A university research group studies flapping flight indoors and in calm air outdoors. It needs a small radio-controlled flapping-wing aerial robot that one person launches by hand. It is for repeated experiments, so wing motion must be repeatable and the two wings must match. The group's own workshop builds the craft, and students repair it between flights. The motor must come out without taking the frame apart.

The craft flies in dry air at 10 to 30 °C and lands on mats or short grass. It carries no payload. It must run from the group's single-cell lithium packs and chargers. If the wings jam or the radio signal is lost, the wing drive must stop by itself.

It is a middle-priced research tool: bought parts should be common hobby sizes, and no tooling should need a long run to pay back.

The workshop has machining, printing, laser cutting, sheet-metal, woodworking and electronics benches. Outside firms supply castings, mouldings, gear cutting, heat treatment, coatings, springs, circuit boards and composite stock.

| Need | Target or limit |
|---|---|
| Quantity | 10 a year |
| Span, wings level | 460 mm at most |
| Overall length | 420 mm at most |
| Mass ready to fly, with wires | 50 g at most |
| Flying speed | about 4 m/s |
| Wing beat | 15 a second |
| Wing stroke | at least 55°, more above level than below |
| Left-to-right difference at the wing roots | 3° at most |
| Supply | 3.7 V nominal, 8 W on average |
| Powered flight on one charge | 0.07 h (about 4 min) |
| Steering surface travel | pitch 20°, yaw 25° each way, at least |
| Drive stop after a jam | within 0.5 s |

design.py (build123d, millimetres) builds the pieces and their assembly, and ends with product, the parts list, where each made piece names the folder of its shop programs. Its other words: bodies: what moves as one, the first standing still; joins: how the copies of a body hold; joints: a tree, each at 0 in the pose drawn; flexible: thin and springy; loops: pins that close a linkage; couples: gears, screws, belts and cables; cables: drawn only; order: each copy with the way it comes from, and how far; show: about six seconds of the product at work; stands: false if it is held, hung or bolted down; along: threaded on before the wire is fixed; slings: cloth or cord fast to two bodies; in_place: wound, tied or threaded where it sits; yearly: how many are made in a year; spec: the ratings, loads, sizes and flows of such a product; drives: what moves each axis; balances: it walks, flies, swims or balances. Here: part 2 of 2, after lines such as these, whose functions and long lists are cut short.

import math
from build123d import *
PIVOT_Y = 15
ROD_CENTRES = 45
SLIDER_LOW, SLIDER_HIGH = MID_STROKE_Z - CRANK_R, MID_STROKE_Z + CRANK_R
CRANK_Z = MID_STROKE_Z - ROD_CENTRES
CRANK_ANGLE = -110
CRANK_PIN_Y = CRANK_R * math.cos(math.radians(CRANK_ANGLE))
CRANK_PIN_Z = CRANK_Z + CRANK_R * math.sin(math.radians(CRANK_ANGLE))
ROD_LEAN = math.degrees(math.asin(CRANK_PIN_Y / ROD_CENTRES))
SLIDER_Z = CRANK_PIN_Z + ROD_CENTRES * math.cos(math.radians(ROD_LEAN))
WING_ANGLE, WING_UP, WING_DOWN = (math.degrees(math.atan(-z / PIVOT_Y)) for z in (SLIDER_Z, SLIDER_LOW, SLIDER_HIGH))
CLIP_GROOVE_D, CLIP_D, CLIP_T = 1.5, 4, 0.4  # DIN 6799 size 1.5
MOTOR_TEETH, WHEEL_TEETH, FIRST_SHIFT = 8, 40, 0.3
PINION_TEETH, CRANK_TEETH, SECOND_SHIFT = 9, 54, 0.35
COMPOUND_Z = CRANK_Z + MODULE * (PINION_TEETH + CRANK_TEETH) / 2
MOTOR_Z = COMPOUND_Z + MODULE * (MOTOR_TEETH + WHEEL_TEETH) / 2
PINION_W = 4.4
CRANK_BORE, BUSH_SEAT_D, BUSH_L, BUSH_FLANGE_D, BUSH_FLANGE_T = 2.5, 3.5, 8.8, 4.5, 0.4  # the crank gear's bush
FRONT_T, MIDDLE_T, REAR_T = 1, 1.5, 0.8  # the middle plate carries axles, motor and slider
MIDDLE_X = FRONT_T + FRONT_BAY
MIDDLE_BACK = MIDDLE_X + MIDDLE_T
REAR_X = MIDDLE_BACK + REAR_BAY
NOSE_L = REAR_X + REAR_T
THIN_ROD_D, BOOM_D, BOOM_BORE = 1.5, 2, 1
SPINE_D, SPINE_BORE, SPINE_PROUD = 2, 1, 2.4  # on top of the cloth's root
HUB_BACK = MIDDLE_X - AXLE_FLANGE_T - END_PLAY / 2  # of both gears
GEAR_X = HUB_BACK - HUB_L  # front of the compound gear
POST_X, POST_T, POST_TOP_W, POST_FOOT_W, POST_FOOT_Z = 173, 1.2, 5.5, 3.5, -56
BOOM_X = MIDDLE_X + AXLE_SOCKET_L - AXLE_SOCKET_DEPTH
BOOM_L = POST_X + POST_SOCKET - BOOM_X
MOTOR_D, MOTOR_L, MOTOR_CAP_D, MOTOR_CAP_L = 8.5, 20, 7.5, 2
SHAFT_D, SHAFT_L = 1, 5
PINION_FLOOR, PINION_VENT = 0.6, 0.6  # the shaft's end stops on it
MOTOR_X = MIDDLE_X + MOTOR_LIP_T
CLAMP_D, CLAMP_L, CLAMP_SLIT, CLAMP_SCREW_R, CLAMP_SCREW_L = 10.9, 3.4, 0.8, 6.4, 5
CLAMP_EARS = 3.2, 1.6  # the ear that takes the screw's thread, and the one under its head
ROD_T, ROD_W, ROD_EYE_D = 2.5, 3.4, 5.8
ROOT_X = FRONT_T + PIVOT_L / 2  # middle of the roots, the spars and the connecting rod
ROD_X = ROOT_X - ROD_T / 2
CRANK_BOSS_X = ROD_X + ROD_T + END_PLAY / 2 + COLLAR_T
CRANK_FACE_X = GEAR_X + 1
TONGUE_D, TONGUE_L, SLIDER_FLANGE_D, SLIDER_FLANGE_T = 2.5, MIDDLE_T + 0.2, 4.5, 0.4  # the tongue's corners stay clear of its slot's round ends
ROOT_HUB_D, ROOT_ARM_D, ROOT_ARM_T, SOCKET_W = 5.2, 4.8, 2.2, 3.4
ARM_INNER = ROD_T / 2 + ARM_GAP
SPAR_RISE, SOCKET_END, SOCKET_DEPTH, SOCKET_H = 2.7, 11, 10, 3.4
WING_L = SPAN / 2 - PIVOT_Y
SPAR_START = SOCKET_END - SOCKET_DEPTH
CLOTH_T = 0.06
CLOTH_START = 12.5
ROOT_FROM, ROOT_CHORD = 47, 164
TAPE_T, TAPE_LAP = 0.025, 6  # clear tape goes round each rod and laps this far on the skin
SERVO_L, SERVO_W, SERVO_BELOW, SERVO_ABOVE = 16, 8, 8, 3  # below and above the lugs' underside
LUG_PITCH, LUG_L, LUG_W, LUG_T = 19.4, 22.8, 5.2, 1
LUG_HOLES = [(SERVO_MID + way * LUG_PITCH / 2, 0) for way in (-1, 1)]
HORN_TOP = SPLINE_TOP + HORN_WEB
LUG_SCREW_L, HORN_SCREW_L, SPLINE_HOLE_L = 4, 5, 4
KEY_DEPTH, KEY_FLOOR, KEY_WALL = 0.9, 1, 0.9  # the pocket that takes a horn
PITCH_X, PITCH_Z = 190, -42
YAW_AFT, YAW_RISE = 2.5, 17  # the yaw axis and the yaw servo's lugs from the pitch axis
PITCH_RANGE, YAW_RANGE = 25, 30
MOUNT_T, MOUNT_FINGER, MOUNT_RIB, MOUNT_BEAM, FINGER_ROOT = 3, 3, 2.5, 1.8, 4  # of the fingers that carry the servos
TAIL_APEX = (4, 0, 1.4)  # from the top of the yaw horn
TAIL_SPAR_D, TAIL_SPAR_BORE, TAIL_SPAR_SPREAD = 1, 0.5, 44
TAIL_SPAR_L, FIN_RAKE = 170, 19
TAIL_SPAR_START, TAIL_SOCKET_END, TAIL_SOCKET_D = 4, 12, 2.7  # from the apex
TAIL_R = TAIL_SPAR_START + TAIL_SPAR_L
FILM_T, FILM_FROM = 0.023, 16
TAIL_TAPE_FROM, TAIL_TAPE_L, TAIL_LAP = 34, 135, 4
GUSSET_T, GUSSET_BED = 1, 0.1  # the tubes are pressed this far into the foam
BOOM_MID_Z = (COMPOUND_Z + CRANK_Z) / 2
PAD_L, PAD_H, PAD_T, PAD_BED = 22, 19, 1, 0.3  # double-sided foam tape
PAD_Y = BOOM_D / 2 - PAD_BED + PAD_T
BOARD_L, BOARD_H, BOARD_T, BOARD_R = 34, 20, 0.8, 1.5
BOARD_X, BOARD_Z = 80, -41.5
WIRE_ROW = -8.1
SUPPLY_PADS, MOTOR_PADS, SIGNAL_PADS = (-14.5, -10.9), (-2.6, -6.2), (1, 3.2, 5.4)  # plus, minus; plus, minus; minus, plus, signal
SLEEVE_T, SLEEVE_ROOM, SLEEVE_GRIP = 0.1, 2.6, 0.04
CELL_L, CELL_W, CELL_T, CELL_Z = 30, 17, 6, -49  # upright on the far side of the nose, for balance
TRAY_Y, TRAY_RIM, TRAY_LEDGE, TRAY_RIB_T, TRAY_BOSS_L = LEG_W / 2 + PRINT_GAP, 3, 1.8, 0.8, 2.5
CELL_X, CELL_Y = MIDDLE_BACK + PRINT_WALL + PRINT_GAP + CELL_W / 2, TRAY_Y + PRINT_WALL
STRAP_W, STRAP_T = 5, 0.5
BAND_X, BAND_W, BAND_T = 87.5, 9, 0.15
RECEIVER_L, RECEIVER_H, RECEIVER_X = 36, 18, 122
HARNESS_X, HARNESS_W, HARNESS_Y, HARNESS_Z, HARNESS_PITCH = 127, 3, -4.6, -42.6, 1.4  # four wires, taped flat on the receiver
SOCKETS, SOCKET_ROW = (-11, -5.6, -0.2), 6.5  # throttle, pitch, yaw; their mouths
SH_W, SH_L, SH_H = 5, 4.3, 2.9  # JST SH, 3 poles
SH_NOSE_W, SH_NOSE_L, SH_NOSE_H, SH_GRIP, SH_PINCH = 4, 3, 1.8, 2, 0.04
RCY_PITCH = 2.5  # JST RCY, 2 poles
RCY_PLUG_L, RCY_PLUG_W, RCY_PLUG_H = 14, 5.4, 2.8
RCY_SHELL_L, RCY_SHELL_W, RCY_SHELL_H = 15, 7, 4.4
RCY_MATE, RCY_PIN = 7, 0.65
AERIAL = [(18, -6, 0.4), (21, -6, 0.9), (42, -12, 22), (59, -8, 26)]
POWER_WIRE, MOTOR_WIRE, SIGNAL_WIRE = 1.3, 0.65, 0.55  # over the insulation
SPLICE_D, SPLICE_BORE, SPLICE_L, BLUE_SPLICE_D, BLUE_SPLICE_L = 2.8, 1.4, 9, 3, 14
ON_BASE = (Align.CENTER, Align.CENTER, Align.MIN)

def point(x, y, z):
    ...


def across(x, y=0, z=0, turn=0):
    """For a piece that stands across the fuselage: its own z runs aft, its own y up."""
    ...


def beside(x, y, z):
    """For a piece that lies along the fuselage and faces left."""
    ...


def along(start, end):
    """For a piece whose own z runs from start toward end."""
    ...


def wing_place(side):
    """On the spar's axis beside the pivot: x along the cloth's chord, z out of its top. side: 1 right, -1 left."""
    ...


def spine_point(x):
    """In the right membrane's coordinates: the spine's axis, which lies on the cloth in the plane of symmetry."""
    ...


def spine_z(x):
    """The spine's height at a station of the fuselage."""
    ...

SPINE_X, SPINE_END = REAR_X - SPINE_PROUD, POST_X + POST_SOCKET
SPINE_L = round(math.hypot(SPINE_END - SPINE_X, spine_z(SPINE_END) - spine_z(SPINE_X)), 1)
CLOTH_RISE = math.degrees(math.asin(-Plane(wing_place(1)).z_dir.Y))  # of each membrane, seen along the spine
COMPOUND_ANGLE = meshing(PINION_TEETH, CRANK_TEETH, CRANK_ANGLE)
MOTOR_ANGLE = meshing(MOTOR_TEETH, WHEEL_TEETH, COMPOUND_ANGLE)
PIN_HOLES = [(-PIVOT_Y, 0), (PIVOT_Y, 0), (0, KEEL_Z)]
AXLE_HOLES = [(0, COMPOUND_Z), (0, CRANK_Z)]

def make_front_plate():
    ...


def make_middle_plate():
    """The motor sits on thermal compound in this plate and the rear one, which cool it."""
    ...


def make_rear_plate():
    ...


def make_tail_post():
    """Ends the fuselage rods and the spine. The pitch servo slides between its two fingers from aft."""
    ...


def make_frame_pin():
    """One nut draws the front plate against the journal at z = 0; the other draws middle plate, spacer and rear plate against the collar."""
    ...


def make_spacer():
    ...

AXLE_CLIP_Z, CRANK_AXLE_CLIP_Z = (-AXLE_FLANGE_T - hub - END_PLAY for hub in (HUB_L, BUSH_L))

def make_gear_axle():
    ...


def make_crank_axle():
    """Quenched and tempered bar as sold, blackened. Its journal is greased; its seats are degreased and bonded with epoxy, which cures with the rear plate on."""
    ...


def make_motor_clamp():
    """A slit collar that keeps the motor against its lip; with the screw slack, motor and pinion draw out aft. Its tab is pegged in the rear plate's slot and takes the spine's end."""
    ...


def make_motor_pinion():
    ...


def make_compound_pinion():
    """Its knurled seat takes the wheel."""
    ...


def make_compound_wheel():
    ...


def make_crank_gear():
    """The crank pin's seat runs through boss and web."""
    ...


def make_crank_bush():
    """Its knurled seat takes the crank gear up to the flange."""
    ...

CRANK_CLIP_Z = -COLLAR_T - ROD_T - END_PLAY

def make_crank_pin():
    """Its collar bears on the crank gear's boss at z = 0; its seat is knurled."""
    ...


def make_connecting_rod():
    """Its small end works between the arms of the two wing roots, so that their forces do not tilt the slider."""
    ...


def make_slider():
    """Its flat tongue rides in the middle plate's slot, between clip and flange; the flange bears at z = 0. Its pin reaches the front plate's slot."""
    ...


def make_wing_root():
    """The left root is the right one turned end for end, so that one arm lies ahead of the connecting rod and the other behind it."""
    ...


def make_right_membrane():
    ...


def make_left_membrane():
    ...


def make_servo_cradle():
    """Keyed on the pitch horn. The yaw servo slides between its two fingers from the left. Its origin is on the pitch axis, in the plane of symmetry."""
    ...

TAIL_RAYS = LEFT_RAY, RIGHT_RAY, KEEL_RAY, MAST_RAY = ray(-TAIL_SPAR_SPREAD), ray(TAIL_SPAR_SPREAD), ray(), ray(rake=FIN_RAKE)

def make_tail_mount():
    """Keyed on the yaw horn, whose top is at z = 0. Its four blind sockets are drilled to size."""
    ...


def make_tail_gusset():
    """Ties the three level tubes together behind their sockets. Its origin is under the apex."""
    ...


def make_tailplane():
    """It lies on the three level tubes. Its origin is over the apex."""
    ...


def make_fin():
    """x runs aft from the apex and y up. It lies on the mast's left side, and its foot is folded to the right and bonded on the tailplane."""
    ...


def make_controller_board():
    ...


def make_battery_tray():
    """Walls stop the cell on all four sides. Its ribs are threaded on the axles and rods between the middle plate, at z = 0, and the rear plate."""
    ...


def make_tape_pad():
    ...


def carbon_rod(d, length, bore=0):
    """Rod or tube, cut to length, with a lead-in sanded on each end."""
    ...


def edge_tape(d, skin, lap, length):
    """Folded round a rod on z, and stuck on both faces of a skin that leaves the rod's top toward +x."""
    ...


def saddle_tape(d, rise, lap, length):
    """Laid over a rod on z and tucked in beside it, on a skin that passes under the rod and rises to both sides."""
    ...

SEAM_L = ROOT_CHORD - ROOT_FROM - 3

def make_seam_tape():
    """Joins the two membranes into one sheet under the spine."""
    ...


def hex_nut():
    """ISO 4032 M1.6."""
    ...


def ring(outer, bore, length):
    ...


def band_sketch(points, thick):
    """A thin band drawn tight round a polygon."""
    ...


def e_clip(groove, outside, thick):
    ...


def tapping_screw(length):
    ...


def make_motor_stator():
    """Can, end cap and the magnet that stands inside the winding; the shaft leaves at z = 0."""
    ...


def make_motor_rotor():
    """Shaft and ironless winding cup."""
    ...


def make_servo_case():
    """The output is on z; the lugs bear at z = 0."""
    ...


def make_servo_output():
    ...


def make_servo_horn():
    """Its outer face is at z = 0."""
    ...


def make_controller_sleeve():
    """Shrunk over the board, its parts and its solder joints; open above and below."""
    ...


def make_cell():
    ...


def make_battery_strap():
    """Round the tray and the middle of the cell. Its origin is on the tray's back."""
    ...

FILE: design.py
def make_controller_tape():
    """Round the rods, the controller and the cell's leads."""
    near, rod = -PAD_Y - BOARD_T - SLEEVE_ROOM - 2 * SLEEVE_T, BOOM_D / 2
    top, bottom = BOOM_MID_Z + PAD_H / 2, BOARD_Z - BOARD_H / 2
    with BuildPart() as tape:
        with BuildSketch():
            add(band_sketch([(near, BOARD_Z + BOARD_H / 2), (near, bottom), (-PAD_Y, bottom), (rod, CRANK_Z - 0.6), (rod, COMPOUND_Z + 0.6), (PAD_T - PAD_Y, top), (-PAD_Y, top)], BAND_T))
        extrude(amount=BAND_W)
    return tape.part


def make_harness_tape():
    """Round rods, receiver, the cell's leads and the controller's four power wires, whose solder joints it relieves."""
    face, wires, rod = -PAD_Y - BOARD_T, HARNESS_Y - POWER_WIRE / 2, BOOM_D / 2
    top, bottom = BOOM_MID_Z + PAD_H / 2, BOOM_MID_Z - PAD_H / 2
    with BuildPart() as tape:
        with BuildSketch():
            add(band_sketch([(-PAD_Y, top), (face, BOOM_MID_Z + RECEIVER_H / 2), (wires, HARNESS_Z + 0.3), (wires, HARNESS_Z - 3.5 * HARNESS_PITCH), (face, bottom + 0.4),
                             (-PAD_Y, bottom), (PAD_T - PAD_Y, bottom), (rod, CRANK_Z - 0.6), (rod, COMPOUND_Z + 0.6), (PAD_T - PAD_Y, top)], SLEEVE_T))
        extrude(amount=HARNESS_W)
    return tape.part


def make_receiver():
    with BuildPart() as board:
        with BuildSketch():
            RectangleRounded(RECEIVER_L, RECEIVER_H, 1)
        extrude(amount=BOARD_T)
        for x, y, length, width, height in [(11, -2.5, 5, 5, 0.9), (11, 4.5, 3.2, 2.5, 0.8), (1, -3.5, 6.5, 4.4, 1), (-8, -4, 3, 1.6, 1.1), (-14.5, -3.5, 2.8, 3.5, 1.9)]:
            with Locations((x, y, BOARD_T)):
                Box(length, width, height, align=ON_BASE)
    return board.part


def make_receiver_sockets():
    with BuildPart() as block:
        with Locations((SOCKETS[1], SOCKET_ROW, BOARD_T)):
            Box(SOCKETS[-1] - SOCKETS[0] + SH_W, SH_L, SH_H, align=(Align.CENTER, Align.MAX, Align.MIN))
        with Locations(*[(x, SOCKET_ROW, BOARD_T + SH_H / 2) for x in SOCKETS]):
            Box(SH_NOSE_W, SH_NOSE_L, SH_NOSE_H, align=(Align.CENTER, Align.MAX, Align.CENTER), mode=Mode.SUBTRACT)
    return block.part


def make_aerial():
    with BuildPart() as wire:
        with BuildLine() as path:
            FilletPolyline((AERIAL[0][0], AERIAL[0][1], AERIAL[1][2]), *AERIAL[1:], radius=4)
        with BuildSketch(Plane(path.line @ 0, z_dir=path.line % 0)):
            Circle(0.6)
        sweep()
    return wire.part


def make_signal_plug():
    """Its shoulder meets the socket at y = 0."""
    with BuildPart() as plug:
        Box(SH_NOSE_W + SH_PINCH, SH_NOSE_L, SH_NOSE_H, align=(Align.CENTER, Align.MAX, Align.CENTER))
        Box(SH_W, SH_GRIP, SH_H - 0.2, align=(Align.CENTER, Align.MIN, Align.CENTER))
    return plug.part


def keyed_sketch(width, height):
    with BuildSketch() as sketch:
        Rectangle(width, height)
        chamfer(sketch.vertices().group_by(Axis.Y)[-1], 0.7)
    return sketch.sketch


def make_battery_plug():
    """The wires enter at z = 0."""
    with BuildPart() as plug:
        extrude(keyed_sketch(RCY_PLUG_W, RCY_PLUG_H), RCY_PLUG_L)
        with Locations(*[(way * RCY_PITCH / 2, 0, RCY_PLUG_L) for way in (-1, 1)]):
            Box(RCY_PIN - 0.04, RCY_PIN - 0.04, 2 * RCY_MATE, mode=Mode.SUBTRACT)
    return plug.part


def make_supply_plug():
    """Its shroud takes the battery plug; the wires enter at z = 0."""
    with BuildPart() as plug:
        extrude(keyed_sketch(RCY_SHELL_W, RCY_SHELL_H), RCY_SHELL_L)
        with BuildSketch(Plane.XY.offset(RCY_SHELL_L)):
            add(keyed_sketch(RCY_PLUG_W + 0.1, RCY_PLUG_H + 0.1))
            with Locations(*[(way * RCY_PITCH / 2, 0) for way in (-1, 1)]):
                Rectangle(RCY_PIN, RCY_PIN, mode=Mode.SUBTRACT)
        extrude(amount=-RCY_MATE, mode=Mode.SUBTRACT)
    return plug.part


# ================================================================ where the pieces stand
RIGHT_ROOT = across(ROOT_X, PIVOT_Y, 0, WING_ANGLE)
LEFT_ROOT = across(ROOT_X, -PIVOT_Y, 0, -WING_ANGLE) * Rot(0, 180, 0)
IN_SOCKET = Pos(SPAR_START, SPAR_RISE, 0) * Rot(0, 90, 0)
CRANK_PIN = across(CRANK_BOSS_X, CRANK_PIN_Y, CRANK_PIN_Z, CRANK_ANGLE)
ROD = across(ROD_X, CRANK_PIN_Y, CRANK_PIN_Z, ROD_LEAN)
SPINE_WAY = point(SPINE_END, 0, spine_z(SPINE_END)) - point(SPINE_X, 0, spine_z(SPINE_X))
SPINE = along(point(SPINE_X, 0, spine_z(SPINE_X)), point(SPINE_END, 0, spine_z(SPINE_END)))
SEAM = Location(Plane(Plane(wing_place(1)).from_local_coords(spine_point(ROOT_FROM)), x_dir=(0, 1, 0), z_dir=SPINE_WAY))
WING_TAPES = [wing_place(side) * Pos(0, y, 0) * Rot(90, 0, 0) for side, y in ((-1, -CLOTH_START), (1, WING_L))]
CLAMP = across(REAR_X - CLAMP_L, 0, MOTOR_Z)
PITCH_SERVO = Location(Plane(point(PITCH_X, MOUNT_T / 2, PITCH_Z), x_dir=(0, 0, -1), z_dir=(0, 1, 0)))
YAW_SERVO = Pos(point(PITCH_X + YAW_AFT, 0, PITCH_Z + YAW_RISE))
TAIL_MOUNT = YAW_SERVO * Pos(0, 0, HORN_TOP)
APEX = TAIL_MOUNT * Pos(TAIL_APEX)
TAIL_TAPES = [TAIL_MOUNT * LEFT_RAY * Pos(0, 0, TAIL_TAPE_FROM), TAIL_MOUNT * RIGHT_RAY * Pos(0, 0, TAIL_TAPE_FROM + TAIL_TAPE_L) * Rot(0, 180, 0),
              TAIL_MOUNT * MAST_RAY * Pos(0, 0, TAIL_TAPE_FROM + TAIL_TAPE_L) * Rot(0, 0, 90) * Rot(0, 180, 0)]
BOARD = beside(BOARD_X, -PAD_Y - SLEEVE_T, BOARD_Z)
RECEIVER = beside(RECEIVER_X, -PAD_Y, BOOM_MID_Z)
PLUGS = [RECEIVER * Pos(x, SOCKET_ROW, BOARD_T + SH_H / 2) for x in SOCKETS]
BATTERY_PLUG = Location(Plane(point(168, -28, -90), x_dir=(3, 1, 0), z_dir=(1, -3, -1.23)))
SUPPLY_PLUG = BATTERY_PLUG * Pos(0, 0, RCY_PLUG_L + RCY_SHELL_L - RCY_MATE) * Rot(0, 180, 0)
RED_SPLICE = along(point(102, -15, -70), point(96, -15, -77))
BLACK_SPLICE = along(point(95, -11.5, -80.5), point(87, -12.5, -86.5))
BLUE_SPLICE = along(point(48, -20, -78), point(39, -8, -74))


def lead(d, finish, *points):
    """A wire through points on the frame, or through (body, point) pairs."""
    bodies, spots = zip(*[p if isinstance(p, tuple) else ("frame", p) for p in points])
    ways = [((spots[min(k + 1, len(spots) - 1)] - s).normalized() if k < len(spots) - 1 else Vector())
            + ((s - spots[k - 1]).normalized() if k else Vector()) for k, s in enumerate(spots)]
    return {"d": d, "finish": finish, "through": [[b, list(s), list(w.normalized())] for b, s, w in zip(bodies, spots, ways)]}


def on(place, x=0, y=0, z=0):
    return (place * Pos(x, y, z)).position


def route(*spots):
    return [point(*spot) for spot in spots]


if __name__ == "__main__":
    spacer, frame_pin, root, nut = make_spacer(), make_frame_pin(), make_wing_root(), hex_nut()
    clip, lug_screw, horn_screw = e_clip(CLIP_GROOVE_D, CLIP_D, CLIP_T), tapping_screw(LUG_SCREW_L), tapping_screw(HORN_SCREW_L)
    horn, pad, signal_plug = make_servo_horn(), make_tape_pad(), make_signal_plug()
    servo_case, servo_output = make_servo_case(), make_servo_output()
    boom, spar = carbon_rod(BOOM_D, BOOM_L, BOOM_BORE), carbon_rod(THIN_ROD_D, WING_L - SPAR_START)
    tail_spar, splice = carbon_rod(TAIL_SPAR_D, TAIL_SPAR_L, TAIL_SPAR_BORE), ring(SPLICE_D, SPLICE_BORE, SPLICE_L)
    wing_tape, tail_tape = edge_tape(THIN_ROD_D, CLOTH_T, TAPE_LAP, WING_L - CLOTH_START), edge_tape(TAIL_SPAR_D, FILM_T, TAIL_LAP, TAIL_TAPE_L)
    assembly = Compound(children=[
        across(MIDDLE_X) * make_middle_plate(),  # Middle plate-1
        across(0) * make_front_plate(),  # Front plate-1
        across(REAR_X) * make_rear_plate(),  # Rear plate-1
        *[across(FRONT_T, y, z) * frame_pin for y, z in PIN_HOLES],  # Frame pin
        *[across(MIDDLE_BACK, y, z) * spacer for y, z in PIN_HOLES],  # Spacer
        *[across(x, y, z) * Rot(0, turn, 0) * nut for x, turn in ((NOSE_L, 0), (0, 180)) for y, z in PIN_HOLES],  # Frame nut
        across(MIDDLE_X, 0, COMPOUND_Z) * make_gear_axle(),  # Gear axle-1
        across(MIDDLE_X, 0, CRANK_Z) * make_crank_axle(),  # Crank axle-1
        *[across(BOOM_X, y, z) * boom for y, z in AXLE_HOLES],  # Fuselage rod
        across(POST_X) * make_tail_post(),  # Tail post-1
        SPINE * carbon_rod(SPINE_D, SPINE_L, SPINE_BORE),  # Spine-1
        across(MOTOR_X, 0, MOTOR_Z) * make_motor_stator(),  # Motor stator-1
        across(MOTOR_X, 0, MOTOR_Z) * make_motor_rotor(),  # Motor rotor-1
        CLAMP * make_motor_clamp(),  # Motor clamp-1
        CLAMP * Pos(CLAMP_SLIT / 2 + CLAMP_EARS[1], -CLAMP_SCREW_R, CLAMP_L / 2) * Rot(0, 90, 0) * tapping_screw(CLAMP_SCREW_L),  # Clamp screw-1
        across(MOTOR_X - SHAFT_L - PINION_FLOOR, 0, MOTOR_Z, MOTOR_ANGLE) * make_motor_pinion(),  # Motor pinion-1
        across(GEAR_X, 0, COMPOUND_Z, COMPOUND_ANGLE) * make_compound_pinion(),  # Compound pinion-1
        across(GEAR_X + PINION_W, 0, COMPOUND_Z, COMPOUND_ANGLE) * make_compound_wheel(),  # Compound wheel-1
        across(CRANK_BOSS_X, 0, CRANK_Z, CRANK_ANGLE) * make_crank_gear(),  # Crank gear-1
        across(HUB_BACK - BUSH_L, 0, CRANK_Z) * make_crank_bush(),  # Crank bush-1
        CRANK_PIN * make_crank_pin(),  # Crank pin-1
        ROD * make_connecting_rod(),  # Connecting rod-1
        across(MIDDLE_X, 0, SLIDER_Z) * Rot(0, 180, 0) * make_slider(),  # Slider-1
        across(MIDDLE_X + AXLE_CLIP_Z - CLIP_T, 0, COMPOUND_Z) * clip,  # E-clip-1
        across(MIDDLE_X + CRANK_AXLE_CLIP_Z - CLIP_T, 0, CRANK_Z) * clip,  # E-clip-2
        across(CRANK_BOSS_X + CRANK_CLIP_Z - CLIP_T, CRANK_PIN_Y, CRANK_PIN_Z) * clip,  # E-clip-3
        across(MIDDLE_X + TONGUE_L, 0, SLIDER_Z) * clip,  # E-clip-4
        *[place * root for place in (LEFT_ROOT, RIGHT_ROOT)],  # Wing root
        *[place * IN_SOCKET * spar for place in (LEFT_ROOT, RIGHT_ROOT)],  # Wing spar
        wing_place(-1) * make_left_membrane(),  # Left wing membrane-1
        wing_place(1) * make_right_membrane(),  # Right wing membrane-1
        *[place * wing_tape for place in WING_TAPES],  # Wing tape
        SEAM * make_seam_tape(),  # Seam tape-1
        SEAM * saddle_tape(SPINE_D, CLOTH_RISE, TAPE_LAP, SEAM_L),  # Spine tape-1
        PITCH_SERVO * servo_case,  # Pitch servo case-1
        PITCH_SERVO * servo_output,  # Pitch servo output-1
        PITCH_SERVO * Pos(0, 0, HORN_TOP) * Rot(0, 0, 180) * horn,  # Servo horn-1
        Pos(point(PITCH_X, 0, PITCH_Z)) * make_servo_cradle(),  # Servo cradle-1
        YAW_SERVO * servo_case,  # Yaw servo case-1
        YAW_SERVO * servo_output,  # Yaw servo output-1
        TAIL_MOUNT * horn,  # Servo horn-2
        *[servo * Pos(x, y, LUG_T) * lug_screw for servo in (PITCH_SERVO, YAW_SERVO) for x, y in LUG_HOLES],  # Lug screw
        *[servo * Pos(0, 0, HORN_TOP + KEY_FLOOR) * horn_screw for servo in (PITCH_SERVO, YAW_SERVO)],  # Horn screw
        TAIL_MOUNT * make_tail_mount(),  # Tail mount-1
        *[TAIL_MOUNT * place * Pos(0, 0, TAIL_SPAR_START) * tail_spar for place in TAIL_RAYS],  # Tail spar
        APEX * Pos(0, 0, GUSSET_BED - TAIL_SPAR_D / 2 - GUSSET_T) * make_tail_gusset(),  # Tail gusset-1
        APEX * Pos(0, 0, TAIL_SPAR_D / 2) * make_tailplane(),  # Tailplane-1
        APEX * Pos(0, -TAIL_SPAR_D / 2, 0) * Rot(90, 0, 0) * make_fin(),  # Fin-1
        *[place * tail_tape for place in TAIL_TAPES],  # Tail tape
        TAIL_MOUNT * KEEL_RAY * Pos(0, 0, TAIL_TAPE_FROM) * Rot(0, 0, 180) * saddle_tape(TAIL_SPAR_D, 0, TAIL_LAP, TAIL_TAPE_L),  # Keel tape-1
        beside(BOARD_X, PAD_T - PAD_Y, BOOM_MID_Z) * pad,  # Tape pad-1
        beside(RECEIVER_X, PAD_T - PAD_Y, BOOM_MID_Z) * pad,  # Tape pad-2
        BOARD * make_controller_board(),  # Speed controller board-1
        BOARD * make_controller_sleeve(),  # Controller sleeve-1
        across(BAND_X) * make_controller_tape(),  # Controller tape-1
        across(MIDDLE_BACK) * make_battery_tray(),  # Battery tray-1
        beside(CELL_X, CELL_Y + CELL_T, CELL_Z) * make_cell(),  # Battery-1
        across(CELL_X - STRAP_W / 2, TRAY_Y, CELL_Z) * make_battery_strap(),  # Battery strap-1
        RECEIVER * make_receiver(),  # Receiver-1
        RECEIVER * make_receiver_sockets(),  # Receiver sockets-1
        RECEIVER * make_aerial(),  # Receiver aerial-1
        across(HARNESS_X) * make_harness_tape(),  # Harness tape-1
        *[place * signal_plug for place in PLUGS],  # Signal plug
        BATTERY_PLUG * make_battery_plug(),  # Battery plug-1
        SUPPLY_PLUG * make_supply_plug(),  # Supply plug-1
        RED_SPLICE * splice,  # Red splice-1
        BLACK_SPLICE * splice,  # Black splice-1
        BLUE_SPLICE * ring(BLUE_SPLICE_D, SPLICE_BORE, BLUE_SPLICE_L),  # Blue splice-1
    ])

FORE, AFT, UP, DOWN, LEFT, RIGHT = [-1, 0, 0], [1, 0, 0], [0, 0, 1], [0, 0, -1], [0, -1, 0], [0, 1, 0]
RED, BLACK, BLUE, BROWN, ORANGE = "#b01c30 plastic", "black rubber", "#34387c plastic", "#6b4a32 plastic", "#d08a3c plastic"
ANODISED = "black anodised"
SIGNAL_CORES = BROWN, RED, ORANGE  # minus, plus, signal: the pins of each receiver socket, from the front
MOTOR = "coreless DC motor 8520, 8.5 x 20, 3.7 V 2.5 A, 40000 rpm, 1.5 mNm"
RADIO = "2.4 GHz 4-channel micro receiver 3.7 V with JST SH sockets and wire aerial"
SERVO = "micro servo 2 g, 3.7 V, 0.02 Nm, with potentiometer"


def made(folder, material, finish, **more):
    return {"folder": folder, "material": material, "finish": finish, **more}


def carbon(d, length, bore=0):
    stock = f"tube {d:g} x {bore:g}" if bore else f"rod {d:g}"
    return {"bought": f"pultruded carbon fibre {stock}, {length:g} long", "material": "carbon fibre", "finish": "black plastic",
            "grams": round(1.55e-3 * math.pi * (d * d - bore * bore) / 4 * length, 2)}


def tape(width):
    return {"bought": f"clear polyester adhesive tape {width} wide", "material": "PET", "finish": "clear", "flexible": True}


def put(copies, way, travel):
    return {"put": copies.split(", "), "from": list(way), "travel": travel}


def way_of(place):
    return list(Plane(place).z_dir)


def board_tail(x):
    """A wire leaves its hole in the controller and turns down."""
    return on(BOARD, x, WIRE_ROW, BOARD_T), on(BOARD, x, WIRE_ROW - 1.6, BOARD_T + 1.5), on(BOARD, x + 1, WIRE_ROW - 6, BOARD_T + 3)


def taped(row):
    """A power wire's way under the harness tape; row 0 is the top one."""
    return [(x, HARNESS_Y, HARNESS_Z - row * HARNESS_PITCH) for x in (HARNESS_X - 4, HARNESS_X + HARNESS_W + 1)]


def motor_tail(y):
    """A lead leaves the motor's end cap and turns down."""
    cap = MOTOR_X + MOTOR_L + MOTOR_CAP_L
    return route((cap, y, MOTOR_Z + 2), (cap + 2.5, y, MOTOR_Z + 1), (cap + 4, y, MOTOR_Z - 4))


def cell_tail(way):
    """A lead leaves the cell's top through the tray's notch and turns aft."""
    x, y, z = CELL_X + CELL_W / 3 - way * POWER_WIRE * 0.55, CELL_Y + CELL_T / 2, CELL_Z + CELL_L / 2
    return route((x, y, z), (x + 1.2, y, z + 2.8 + way * 0.7), (x + 5.5, y - 0.5, z + 2.5 + way * 1.2))


def servo_lead(plug, spots, case, body):
    """Three cores, from a plug at the receiver to a servo's case."""
    cores = []
    for k, colour in enumerate(SIGNAL_CORES):
        side = Vector(0, 0.6 * (k - 1), 0)
        middle = [(p[0], p[1] + side) if isinstance(p, tuple) else p + side for p in spots]
        cores.append(lead(SIGNAL_WIRE, colour, on(plug, k - 1, SH_GRIP), on(plug, k - 1, SH_GRIP + 1.5), *middle, (body, case + side)))
    return cores


product = {
    "name": "Flapping-wing aerial robot (radio-controlled ornithopter)",
    "yearly": 10,
    "pieces": {
        "Front plate": made("front_plate", "aluminium 7075-T6", ANODISED),
        "Middle plate": made("middle_plate", "aluminium 7075-T6", ANODISED),
        "Rear plate": made("rear_plate", "aluminium 7075-T6", ANODISED),
        "Frame pin": made("frame_pin", "aluminium 7075-T6", ANODISED),
        "Spacer": made("spacer", "aluminium 7075-T6", ANODISED),
        "Tail post": made("tail_post", "PA12", "black plastic"),
        "Connecting rod": made("connecting_rod", "acetal (POM)", "black plastic"),
        "Gear axle": made("gear_axle", "stainless steel 303", "stainless steel"),
        "Crank axle": made("crank_axle", "alloy steel 42CrMo4", "blackened steel"),
        "Crank bush": made("crank_bush", "phosphor bronze", "bronze"),
        "Crank pin": made("crank_pin", "stainless steel 303", "stainless steel"),
        "Slider": made("slider", "stainless steel 420", "stainless steel"),
        "Motor pinion": made("motor_pinion", "nickel silver", "nickel"),
        "Compound pinion": made("compound_pinion", "nickel silver", "nickel"),
        "Compound wheel": made("compound_wheel", "acetal (POM)", "#e4e4e0 plastic"),
        "Crank gear": made("crank_gear", "acetal (POM)", "#e4e4e0 plastic"),
        "Wing root": made("wing_root", "PA6", "black plastic"),
        "Left wing membrane": made("left_membrane", "fabric", "#dfe1e4 fabric"),
        "Right wing membrane": made("right_membrane", "fabric", "#dfe1e4 fabric"),
        "Motor clamp": made("motor_clamp", "PA12", "black plastic"),
        "Battery tray": made("battery_tray", "PA12", "black plastic"),
        "Servo cradle": made("servo_cradle", "PA12", "black plastic"),
        "Tail mount": made("tail_mount", "PA12", "black plastic"),
        "Tail gusset": made("tail_gusset", "foam", "#7fc42a plastic"),
        "Tailplane": made("tailplane", "PET", "clear", flexible=True),
        "Fin": made("fin", "PET", "clear", flexible=True),
        "Tape pad": made("tape_pad", "foam", "#b9b4a4 plastic"),
        "Speed controller board": made("controller_board", "FR4", "green"),
        "Frame nut": {"bought": "ISO4032 M1.6", "finish": "blackened steel"},  # fitted with thread lock
        "E-clip": {"bought": "DIN6799 1.5", "finish": "blackened steel"},
        "Clamp screw": {"bought": "TAPPING 1.4x5"},
        "Lug screw": {"bought": "TAPPING 1.4x4"},
        "Horn screw": {"bought": "TAPPING 1.4x5"},
        "Fuselage rod": carbon(BOOM_D, BOOM_L, BOOM_BORE),
        "Spine": carbon(SPINE_D, SPINE_L, SPINE_BORE),
        "Wing spar": carbon(THIN_ROD_D, WING_L - SPAR_START),
        "Tail spar": carbon(TAIL_SPAR_D, TAIL_SPAR_L, TAIL_SPAR_BORE),
        "Wing tape": tape(15),
        "Seam tape": tape(13),
        "Spine tape": tape(16),
        "Tail tape": tape(10),
        "Keel tape": tape(11),
        "Motor stator": {"bought": MOTOR, "finish": "steel", "grams": 4.2},
        "Motor rotor": {"bought": MOTOR, "finish": "copper", "grams": 0.8},
        "Pitch servo case": {"bought": SERVO + ", white", "finish": "white plastic", "grams": 1.8},
        "Pitch servo output": {"bought": SERVO + ", white", "finish": "white plastic", "grams": 0.1},
        "Yaw servo case": {"bought": SERVO + ", black", "finish": "black plastic", "grams": 1.8},
        "Yaw servo output": {"bought": SERVO + ", black", "finish": "white plastic", "grams": 0.1},
        "Servo horn": {"bought": "single-arm horn for a 3 mm spline", "material": "PA6", "finish": "white plastic"},
        "Controller sleeve": {"bought": "clear heat-shrink sleeve, 42 flat before shrinking", "material": "PET", "finish": "clear", "flexible": True},
        "Battery": {"bought": "LiPo battery 1S 3.7 V 0.18 Ah 45C with protection and thermistor", "finish": "aluminium", "grams": 4.7},
        "Battery strap": {"bought": "hook-and-loop strap 5 wide", "material": "fabric", "finish": "black fabric", "grams": 0.1},
        "Controller tape": {"bought": "black PVC adhesive tape 9 wide", "material": "PVC", "finish": "black plastic", "flexible": True},
        "Harness tape": tape(HARNESS_W),
        "Receiver": {"bought": RADIO, "finish": "#9a7250 plastic", "grams": 1.1},
        "Receiver sockets": {"bought": RADIO, "finish": "white plastic", "grams": 0.2},
        "Receiver aerial": {"bought": RADIO, "finish": "#d8c450 plastic", "grams": 0.1},
        "Signal plug": {"bought": "JST SH plug, 3 poles", "finish": "white plastic", "grams": 0.04},
        "Battery plug": {"bought": "JST RCY socket connector, 2 poles, 3 A", "finish": RED, "grams": 0.25},
        "Supply plug": {"bought": "JST RCY pin connector, 2 poles, 3 A", "finish": RED, "grams": 0.35},
        "Red splice": {"bought": "solder splice connector in red heat-shrink", "finish": RED, "grams": 0.04},
        "Black splice": {"bought": "solder splice connector in black heat-shrink", "finish": "black plastic", "grams": 0.04},
        "Blue splice": {"bought": "solder splice connector in blue heat-shrink", "finish": BLUE, "grams": 0.06},
    },
    "bodies": {
        "frame": ["Middle plate-1"],
        "rotor": ["Motor rotor-1", "Motor pinion-1"],
        "compound gear": ["Compound pinion-1", "Compound wheel-1"],
        "crank": ["Crank gear-1", "Crank bush-1", "Crank pin-1", "E-clip-3"],
        "rod": ["Connecting rod-1"],
        "slider": ["Slider-1", "E-clip-4"],
        "left wing": ["Wing root-1", "Wing spar-1", "Left wing membrane-1", "Wing tape-1"],
        "right wing": ["Wing root-2", "Wing spar-2", "Right wing membrane-1", "Wing tape-2"],
        "cradle": ["Pitch servo output-1", "Servo horn-1", "Horn screw-1", "Servo cradle-1", "Yaw servo case-1", "Lug screw-3", "Lug screw-4"],
        "tail": ["Yaw servo output-1", "Servo horn-2", "Horn screw-2", "Tail mount-1", *[f"Tail spar-{k}" for k in (1, 2, 3, 4)], "Tail gusset-1", "Tailplane-1", "Fin-1",
                 *[f"Tail tape-{k}" for k in (1, 2, 3)], "Keel tape-1"],
    },
    "joins": [
        *[[axle, other, "glue"] for k, axle in enumerate(("Gear axle-1", "Crank axle-1")) for other in ("Middle plate-1", f"Fuselage rod-{k + 1}")],
        *[[f"Fuselage rod-{k}", other, "glue"] for k in (1, 2) for other in ("Tail post-1", "Tape pad-1", "Tape pad-2")],
        ["Crank axle-1", "Rear plate-1", "glue"], ["Crank axle-1", "Battery tray-1", "glue"], ["Fuselage rod-1", "Battery tray-1", "glue"],
        ["Battery tray-1", "Middle plate-1", "glue"], ["Battery tray-1", "Rear plate-1", "glue"],
        ["Spine-1", "Motor clamp-1", "glue"], ["Spine-1", "Tail post-1", "glue"],
        ["Motor clamp-1", "Rear plate-1", "glue"], ["Motor clamp-1", "Motor stator-1", "clamp"],  # only the clamp's tab is bonded
        ["Motor pinion-1", "Motor rotor-1", "glue"],
        ["Compound wheel-1", "Compound pinion-1", "press"], *[[seat, "Crank gear-1", "press"] for seat in ("Crank pin-1", "Crank bush-1")],  # knurled seats, drawn smooth
        *[[f"E-clip-{k + 1}", shaft, "snap"] for k, shaft in enumerate(("Gear axle-1", "Crank axle-1", "Crank pin-1", "Slider-1"))],
        *[[f"Wing spar-{k}", other, "glue"] for k in (1, 2) for other in (f"Wing root-{k}", f"Wing tape-{k}")],
        *[[f"{side} wing membrane-1", other, "glue"] for k, side in ((1, "Left"), (2, "Right")) for other in (f"Wing spar-{k}", f"Wing tape-{k}", "Seam tape-1", "Spine tape-1")],
        ["Spine tape-1", "Spine-1", "glue"], ["Seam tape-1", "Spine-1", "glue"],
        ["Servo horn-1", "Pitch servo output-1", "press"], ["Servo horn-2", "Yaw servo output-1", "press"],  # splines, drawn as tight plain seats
        *[[f"Tail spar-{k}", "Tail mount-1", "glue"] for k in (1, 2, 3, 4)], *[[f"Tail spar-{k}", "Tail gusset-1", "glue"] for k in (1, 2, 3)],
        *[[strip, other, "glue"] for k, (strip, skin) in enumerate((("Tail tape-1", "Tailplane-1"), ("Tail tape-2", "Tailplane-1"), ("Keel tape-1", "Tailplane-1"), ("Tail tape-3", "Fin-1")))
          for other in (f"Tail spar-{k + 1}", skin)],
        ["Fin-1", "Tailplane-1", "glue"],
        ["Controller sleeve-1", "Speed controller board-1", "press"],  # shrunk on by heat
        ["Controller sleeve-1", "Tape pad-1", "glue"], ["Receiver-1", "Tape pad-2", "glue"],
        ["Harness tape-1", "Receiver-1", "tie"], ["Controller tape-1", "Controller sleeve-1", "glue"],
        *[["Battery strap-1", other, "tie"] for other in ("Battery-1", "Battery tray-1")],  # closed by hook and loop
        ["Receiver aerial-1", "Receiver-1", "solder"],
        ["Battery plug-1", "Supply plug-1", "press"],  # held by its sprung contacts and parted by hand
        *[[f"Signal plug-{k}", "Receiver sockets-1", "press"] for k in (1, 2, 3)],  # friction locks, pulled by hand
    ],

    "joints": [
        {"name": "crank", "type": "hinge", "on": "frame", "moves": "crank", "at": point(CRANK_FACE_X, 0, CRANK_Z), "axis": AFT},
        {"name": "compound gear", "type": "hinge", "on": "frame", "moves": "compound gear", "at": point(GEAR_X + PINION_W, 0, COMPOUND_Z), "axis": AFT},
        {"name": "motor", "type": "hinge", "on": "frame", "moves": "rotor", "at": point(MOTOR_X, 0, MOTOR_Z), "axis": AFT},
        {"name": "big end", "type": "hinge", "on": "crank", "moves": "rod", "at": on(ROD, z=ROD_T / 2), "axis": AFT},
        {"name": "slider", "type": "slide", "on": "frame", "moves": "slider", "at": point(MIDDLE_X + MIDDLE_T / 2, 0, SLIDER_Z), "axis": UP,
         "range": [SLIDER_LOW - SLIDER_Z, SLIDER_HIGH - SLIDER_Z]},
        {"name": "left wing", "type": "hinge", "on": "frame", "moves": "left wing", "at": point(ROOT_X, -PIVOT_Y, 0), "axis": FORE,
         "range": [WING_DOWN - WING_ANGLE, WING_UP - WING_ANGLE]},
        {"name": "right wing", "type": "hinge", "on": "frame", "moves": "right wing", "at": point(ROOT_X, PIVOT_Y, 0), "axis": AFT,
         "range": [WING_DOWN - WING_ANGLE, WING_UP - WING_ANGLE]},
        {"name": "tail pitch", "type": "hinge", "on": "frame", "moves": "cradle", "at": on(PITCH_SERVO, z=SERVO_ABOVE), "axis": LEFT, "range": [-PITCH_RANGE, PITCH_RANGE]},
        {"name": "tail yaw", "type": "hinge", "on": "cradle", "moves": "tail", "at": on(YAW_SERVO, z=SERVO_ABOVE), "axis": UP, "range": [-YAW_RANGE, YAW_RANGE]},
    ],
    "loops": [
        {"between": ["rod", "slider"], "at": on(ROD, 0, ROD_CENTRES, ROD_T / 2), "axis": AFT},
        *[{"between": [body, "slider"], "type": "slot", "at": on(place, -math.hypot(PIVOT_Y, SLIDER_Z), 0, -ARM_INNER - ROOT_ARM_T / 2), "axis": AFT, "along": Plane(place).x_dir}
          for body, place in (("left wing", LEFT_ROOT), ("right wing", RIGHT_ROOT))],
    ],
    "couples": [
        {"follows": "compound gear", "drive": "crank", "ratio": -CRANK_TEETH / PINION_TEETH, "between": ["Compound pinion-1", "Crank gear-1"]},
        {"follows": "motor", "drive": "compound gear", "ratio": -WHEEL_TEETH / MOTOR_TEETH, "between": ["Motor pinion-1", "Compound wheel-1"]},
    ],
    "slings": [["Left wing membrane-1", "left wing", "frame"], ["Right wing membrane-1", "right wing", "frame"]],
    # Motor: 0.88 mN m/A, 0.48 ohm, 0.15 A idle. Through 30:1 at 80%, 1.85 A gives 36 mN m at 15 beats a second, and the 5 A limit 0.1 N m.
    # The air takes about 30 mN m on average. The wings' inertia goes to and fro between them and the rotor, as the crank's speed swings by a quarter.
    # The motor loses about 2 W, which warms it 20 K on the two plates.
    "drives": [
        {"joint": "crank", "by": ["Motor stator-1", "Motor rotor-1"], "rated": 0.036, "peak": 0.1, "speed": 5400},
        {"joint": "tail pitch", "by": ["Pitch servo case-1", "Pitch servo output-1"], "rated": 0.01, "peak": 0.02, "speed": 600},
        {"joint": "tail yaw", "by": ["Yaw servo case-1", "Yaw servo output-1"], "rated": 0.01, "peak": 0.02, "speed": 600},
    ],
    # One rail: the cell's 3.7 V (4.2 V charged), 2.2 A on average. The cell gives 8 A; plugs and fuse are rated 3 A lasting.
    # Mating the two red plugs switches on; parting them cuts all drives.
    # Motor: chopped by the speed controller's MOSFET, by the red and black pair, three splices and the motor's own thin leads.
    # The controller measures its current: it starts it softly, holds it to 2.5 A rms and 5 A at any instant, and stops it after 0.2 s of a jam.
    # Receiver: 3.7 V, 0.03 A, by the controller's three-core lead, which brings the throttle pulse back.
    # Pitch and yaw servos: 3.7 V, 0.25 A each at stall, by a three-core lead from the receiver; driver and potentiometer are inside each.
    "cables": [
        *[lead(POWER_WIRE, colour, *cell_tail(way), *route(*spots), on(BATTERY_PLUG, way * RCY_PITCH / 2, 0, -4), on(BATTERY_PLUG, way * RCY_PITCH / 2))
          for colour, way, spots in (
              (RED, 1, [(49, 2, -33), (60, 1.6, -33.2), (72, 0.2, -35), (100, 0.2, -35), (132, 0.2, -36), (143, 2, -40), (149, 2, -50), (151, -9, -60), (158, -15, -73), (165, -19.5, -84)]),
              (BLACK, -1, [(44, 4.5, -42), (49, 2.5, -46.5), (60, 1.6, -45.5), (72, 0.2, -45), (100, 0.2, -45), (118, 0.2, -44.7), (132, 0.4, -44.5), (141, 2, -45.5), (145, 1.5, -52), (147, -9, -61), (156, -15, -75), (162.5, -20.5, -85)]))],
        *[lead(POWER_WIRE, colour, *board_tail(x), *route(*spots), on(SUPPLY_PLUG, way * RCY_PITCH / 2, 0, -2), on(SUPPLY_PLUG, way * RCY_PITCH / 2))
          for colour, way, x, spots in (
              (RED, -1, SUPPLY_PADS[0], [(76, -8, -61), (89, -8, -59), (99, -8, -52), (109, -6.5, -47), *taped(2), (141, -8.5, -48.5),
                                         (149, -16, -52), (153, -28, -65), (150, -41, -83), (153, -51, -91), (163, -59, -95), (173, -60, -97), (177, -55, -98.5)]),
              (BLACK, 1, SUPPLY_PADS[1], [(78, -6, -58), (89, -6, -56.5), (99, -6, -53.5), (109, -5, -49), *taped(3), (140, -7.5, -50),
                                          (147, -16, -54), (151.5, -27, -66.5), (151, -39.5, -83.5), (154.5, -50, -91), (163.5, -57, -95), (171, -58, -97), (174.5, -54.5, -98.5)]))],
        lead(POWER_WIRE, RED, *board_tail(MOTOR_PADS[0]), *route((82, -10, -69), (94, -10, -77), (102, -10, -70), (105, -10, -56), (111, -8.5, -45), *taped(0), (137, -10, -47), (132, -13, -57), (114, -14, -65)),
             on(RED_SPLICE, z=-3), on(RED_SPLICE, z=SPLICE_L / 2)),
        lead(POWER_WIRE, BLACK, *board_tail(MOTOR_PADS[1]), *route((80, -8.5, -66), (89, -8.5, -72), (97, -9.5, -66), (101, -10, -55), (110, -7, -45), *taped(1), (135, -9.5, -49), (130, -11, -58), (114, -11.5, -66), (102, -11, -74)),
             on(BLACK_SPLICE, z=-1), on(BLACK_SPLICE, z=SPLICE_L / 2)),
        lead(MOTOR_WIRE, RED, *motor_tail(-2), *route((45, -5, -32), (44, -5, -41), (52, -7, -47), (57, -9, -55), (68, -11, -67), (81, -12, -81), (89, -13, -83)),
             on(RED_SPLICE, z=SPLICE_L + 1), on(RED_SPLICE, z=SPLICE_L / 2)),
        lead(MOTOR_WIRE, BLUE, *motor_tail(2), *route((45, 2, -33), (46, -3, -42), (55, -7, -49), (50, -10, -55), (39, -10, -62), (37, -6, -69)),
             on(BLUE_SPLICE, z=BLUE_SPLICE_L + 1), on(BLUE_SPLICE, z=BLUE_SPLICE_L / 2)),
        lead(MOTOR_WIRE + 0.2, "#5a1820 plastic", on(BLUE_SPLICE, z=BLUE_SPLICE_L / 2), on(BLUE_SPLICE, z=-2), *route((58, -23, -83), (68, -21, -88), (79, -17, -88)),
             on(BLACK_SPLICE, z=SPLICE_L + 1), on(BLACK_SPLICE, z=SPLICE_L / 2)),
        *[lead(SIGNAL_WIRE, colour, on(BOARD, x, WIRE_ROW, BOARD_T), on(BOARD, x + 0.5, WIRE_ROW - 2, BOARD_T + 1.5),
               *route(*[(u, -4.6 + 0.6 * k, z) for u, z in ((91, -54.5), (99, -51), (101, -40), (103, -30), (107, -27))]),
               on(PLUGS[0], k - 1, SH_GRIP + 1.5), on(PLUGS[0], k - 1, SH_GRIP))
          for k, (colour, x) in enumerate(zip(SIGNAL_CORES, SIGNAL_PADS))],
        *servo_lead(PLUGS[1], route((120, -4, -26.5), (134, -3.5, -27), (152, -3, -29), (170, -5, -31), (182, -6, -32), (188, -6, -34)),
                    on(PITCH_SERVO, -SERVO_W / 2, 0, 1.5 - SERVO_BELOW), "frame"),
        *servo_lead(PLUGS[2], [*route((125, -2, -24.5), (135, 0, -21), (148, 2, -22), (163, 4, -28), (173, 5, -25), (178, 4.5, -22)),
                               ("cradle", on(YAW_SERVO, -SERVO_W / 2 - 3, 0, 1.5 - SERVO_BELOW))], on(YAW_SERVO, -SERVO_W / 2, 0, 1.5 - SERVO_BELOW), "cradle"),
    ],
    "order": [
        {"put": ["Middle plate-1"]},
        put("Gear axle-1, Crank axle-1", FORE, 18),
        put("Slider-1", FORE, 6),
        put("E-clip-4", LEFT, 5),
        put("Frame pin-1, Frame pin-2, Frame pin-3", FORE, 20),
        put("Spacer-1, Spacer-2, Spacer-3", AFT, 18),
        put("Battery tray-1", AFT, 18),
        {"group": "rear plate", "steps": [{"put": ["Rear plate-1"]}, put("Motor clamp-1", FORE, 3)]},
        put("@rear plate", AFT, 8),
        put("Frame nut-1, Frame nut-2, Frame nut-3", AFT, 4),
        put("Fuselage rod-1, Fuselage rod-2", AFT, 18),
        {"group": "motor", "steps": [{"put": ["Motor stator-1", "Motor rotor-1"]}, put("Motor pinion-1", FORE, 6)]},
        put("@motor", AFT, 25),
        put("Clamp screw-1", RIGHT, 7),
        {"group": "compound gear", "steps": [{"put": ["Compound pinion-1"]}, put("Compound wheel-1", AFT, 5)]},
        put("@compound gear", FORE, 12),
        {"group": "crank gear", "steps": [{"put": ["Crank gear-1"]}, put("Crank bush-1", AFT, 10), put("Crank pin-1", FORE, 9)]},
        put("@crank gear", FORE, 12),
        put("E-clip-1, E-clip-2", LEFT, 5),
        put("Wing root-1", FORE, 17),
        put("Connecting rod-1", FORE, 12),
        put("E-clip-3", LEFT, 5),
        put("Wing root-2", FORE, 17),
        put("Front plate-1", FORE, 5),
        put("Frame nut-4, Frame nut-5, Frame nut-6", FORE, 4),
        {"group": "post", "steps": [{"put": ["Tail post-1"]}, put("Spine-1", FORE, 6)]},
        put("@post", AFT, 6),
        *[step for k, side, place in ((1, "Left", LEFT_ROOT), (2, "Right", RIGHT_ROOT)) for step in (
            {"group": f"{side} wing", "steps": [{"put": [f"Wing spar-{k}"]}, put(f"{side} wing membrane-1", Plane(place).y_dir, 10), {"put": [f"Wing tape-{k}"], "in_place": "wound"}]},
            put(f"@{side} wing", way_of(place * IN_SOCKET), 14))],
        put("Seam tape-1", DOWN, 5),
        put("Spine tape-1", UP, 10),
        put("Tape pad-1, Tape pad-2", LEFT, 5),
        {"group": "controller", "steps": [{"put": ["Speed controller board-1"]}, put("Controller sleeve-1", UP, BOARD_H + 4)]},
        put("@controller", LEFT, 10),
        put("Receiver-1, Receiver sockets-1, Receiver aerial-1", LEFT, 10),
        put("Battery-1", RIGHT, 10),
        {"put": ["Battery strap-1", "Controller tape-1"], "in_place": "wound"},
        put("Pitch servo case-1, Pitch servo output-1", AFT, 12),
        put("Lug screw-1, Lug screw-2", RIGHT, 6),
        put("Servo horn-1", RIGHT, 5),
        put("Servo cradle-1", RIGHT, 5),
        put("Horn screw-1", RIGHT, 6),
        put("Yaw servo case-1, Yaw servo output-1", LEFT, 12),
        put("Lug screw-3, Lug screw-4", UP, 6),
        put("Servo horn-2", UP, 5),
        {"group": "tail", "steps": [
            {"put": ["Tail mount-1"]},
            *[put(f"Tail spar-{k + 1}", way_of(place), TAIL_SOCKET_END) for k, place in enumerate(TAIL_RAYS)],
            put("Tail gusset-1", DOWN, 5),
            put("Tailplane-1", AFT, TAIL_R),
            put("Keel tape-1", DOWN, 5),
            put("Fin-1", LEFT, 10),
            {"put": ["Tail tape-1", "Tail tape-2", "Tail tape-3"], "in_place": "wound"}]},
        put("@tail", UP, 5),
        put("Horn screw-2", UP, 6),
        put("Signal plug-1, Signal plug-2, Signal plug-3", UP, 5),
        put("Supply plug-1, Red splice-1, Black splice-1, Blue splice-1", LEFT, 10),
        {"put": ["Harness tape-1"], "in_place": "wound"},
        put("Battery plug-1", way_of(SUPPLY_PLUG), RCY_MATE + 2),
    ],
    "show": [
        {"move": {"crank": 360}, "seconds": 1.6, "steady": True},
        {"move": {"crank": 720, "tail pitch": 20}, "seconds": 1.1, "steady": True},
        {"move": {"crank": 1080, "tail pitch": -20, "tail yaw": 28}, "seconds": 1.1, "steady": True},
        {"move": {"crank": 1440, "tail pitch": 0, "tail yaw": -28}, "seconds": 1.1, "steady": True},
        {"move": {"crank": 1800, "tail yaw": 0}, "seconds": 1.1, "steady": True},
    ],
    "stands": False,  # thrown by hand; it has no undercarriage
    "balances": True,  # it flies
    "spec": {"grams": 36, "volts": 3.7, "watts": 8, "run_hours": 0.07,
             # At 15 beats a second air and inertia put up to 130 mN m on each wing; the tail bears 0.2 N, a third on each level tube.
             "loads": [{"joint": "crank", "newton_metres": 0.1},
                       *[{"on": f"Tail spar-{k + 1}", "newtons": 0.07, "way": UP, "at": list(on(TAIL_MOUNT * place, z=100))} for k, place in enumerate(TAIL_RAYS[:3])],
                       *[{"on": f"Wing spar-{k + 1}", "newtons": 1, "way": list(Plane(place).y_dir), "at": list(on(place, 130, SPAR_RISE))}
                         for k, place in enumerate((LEFT_ROOT, RIGHT_ROOT))]]},
}
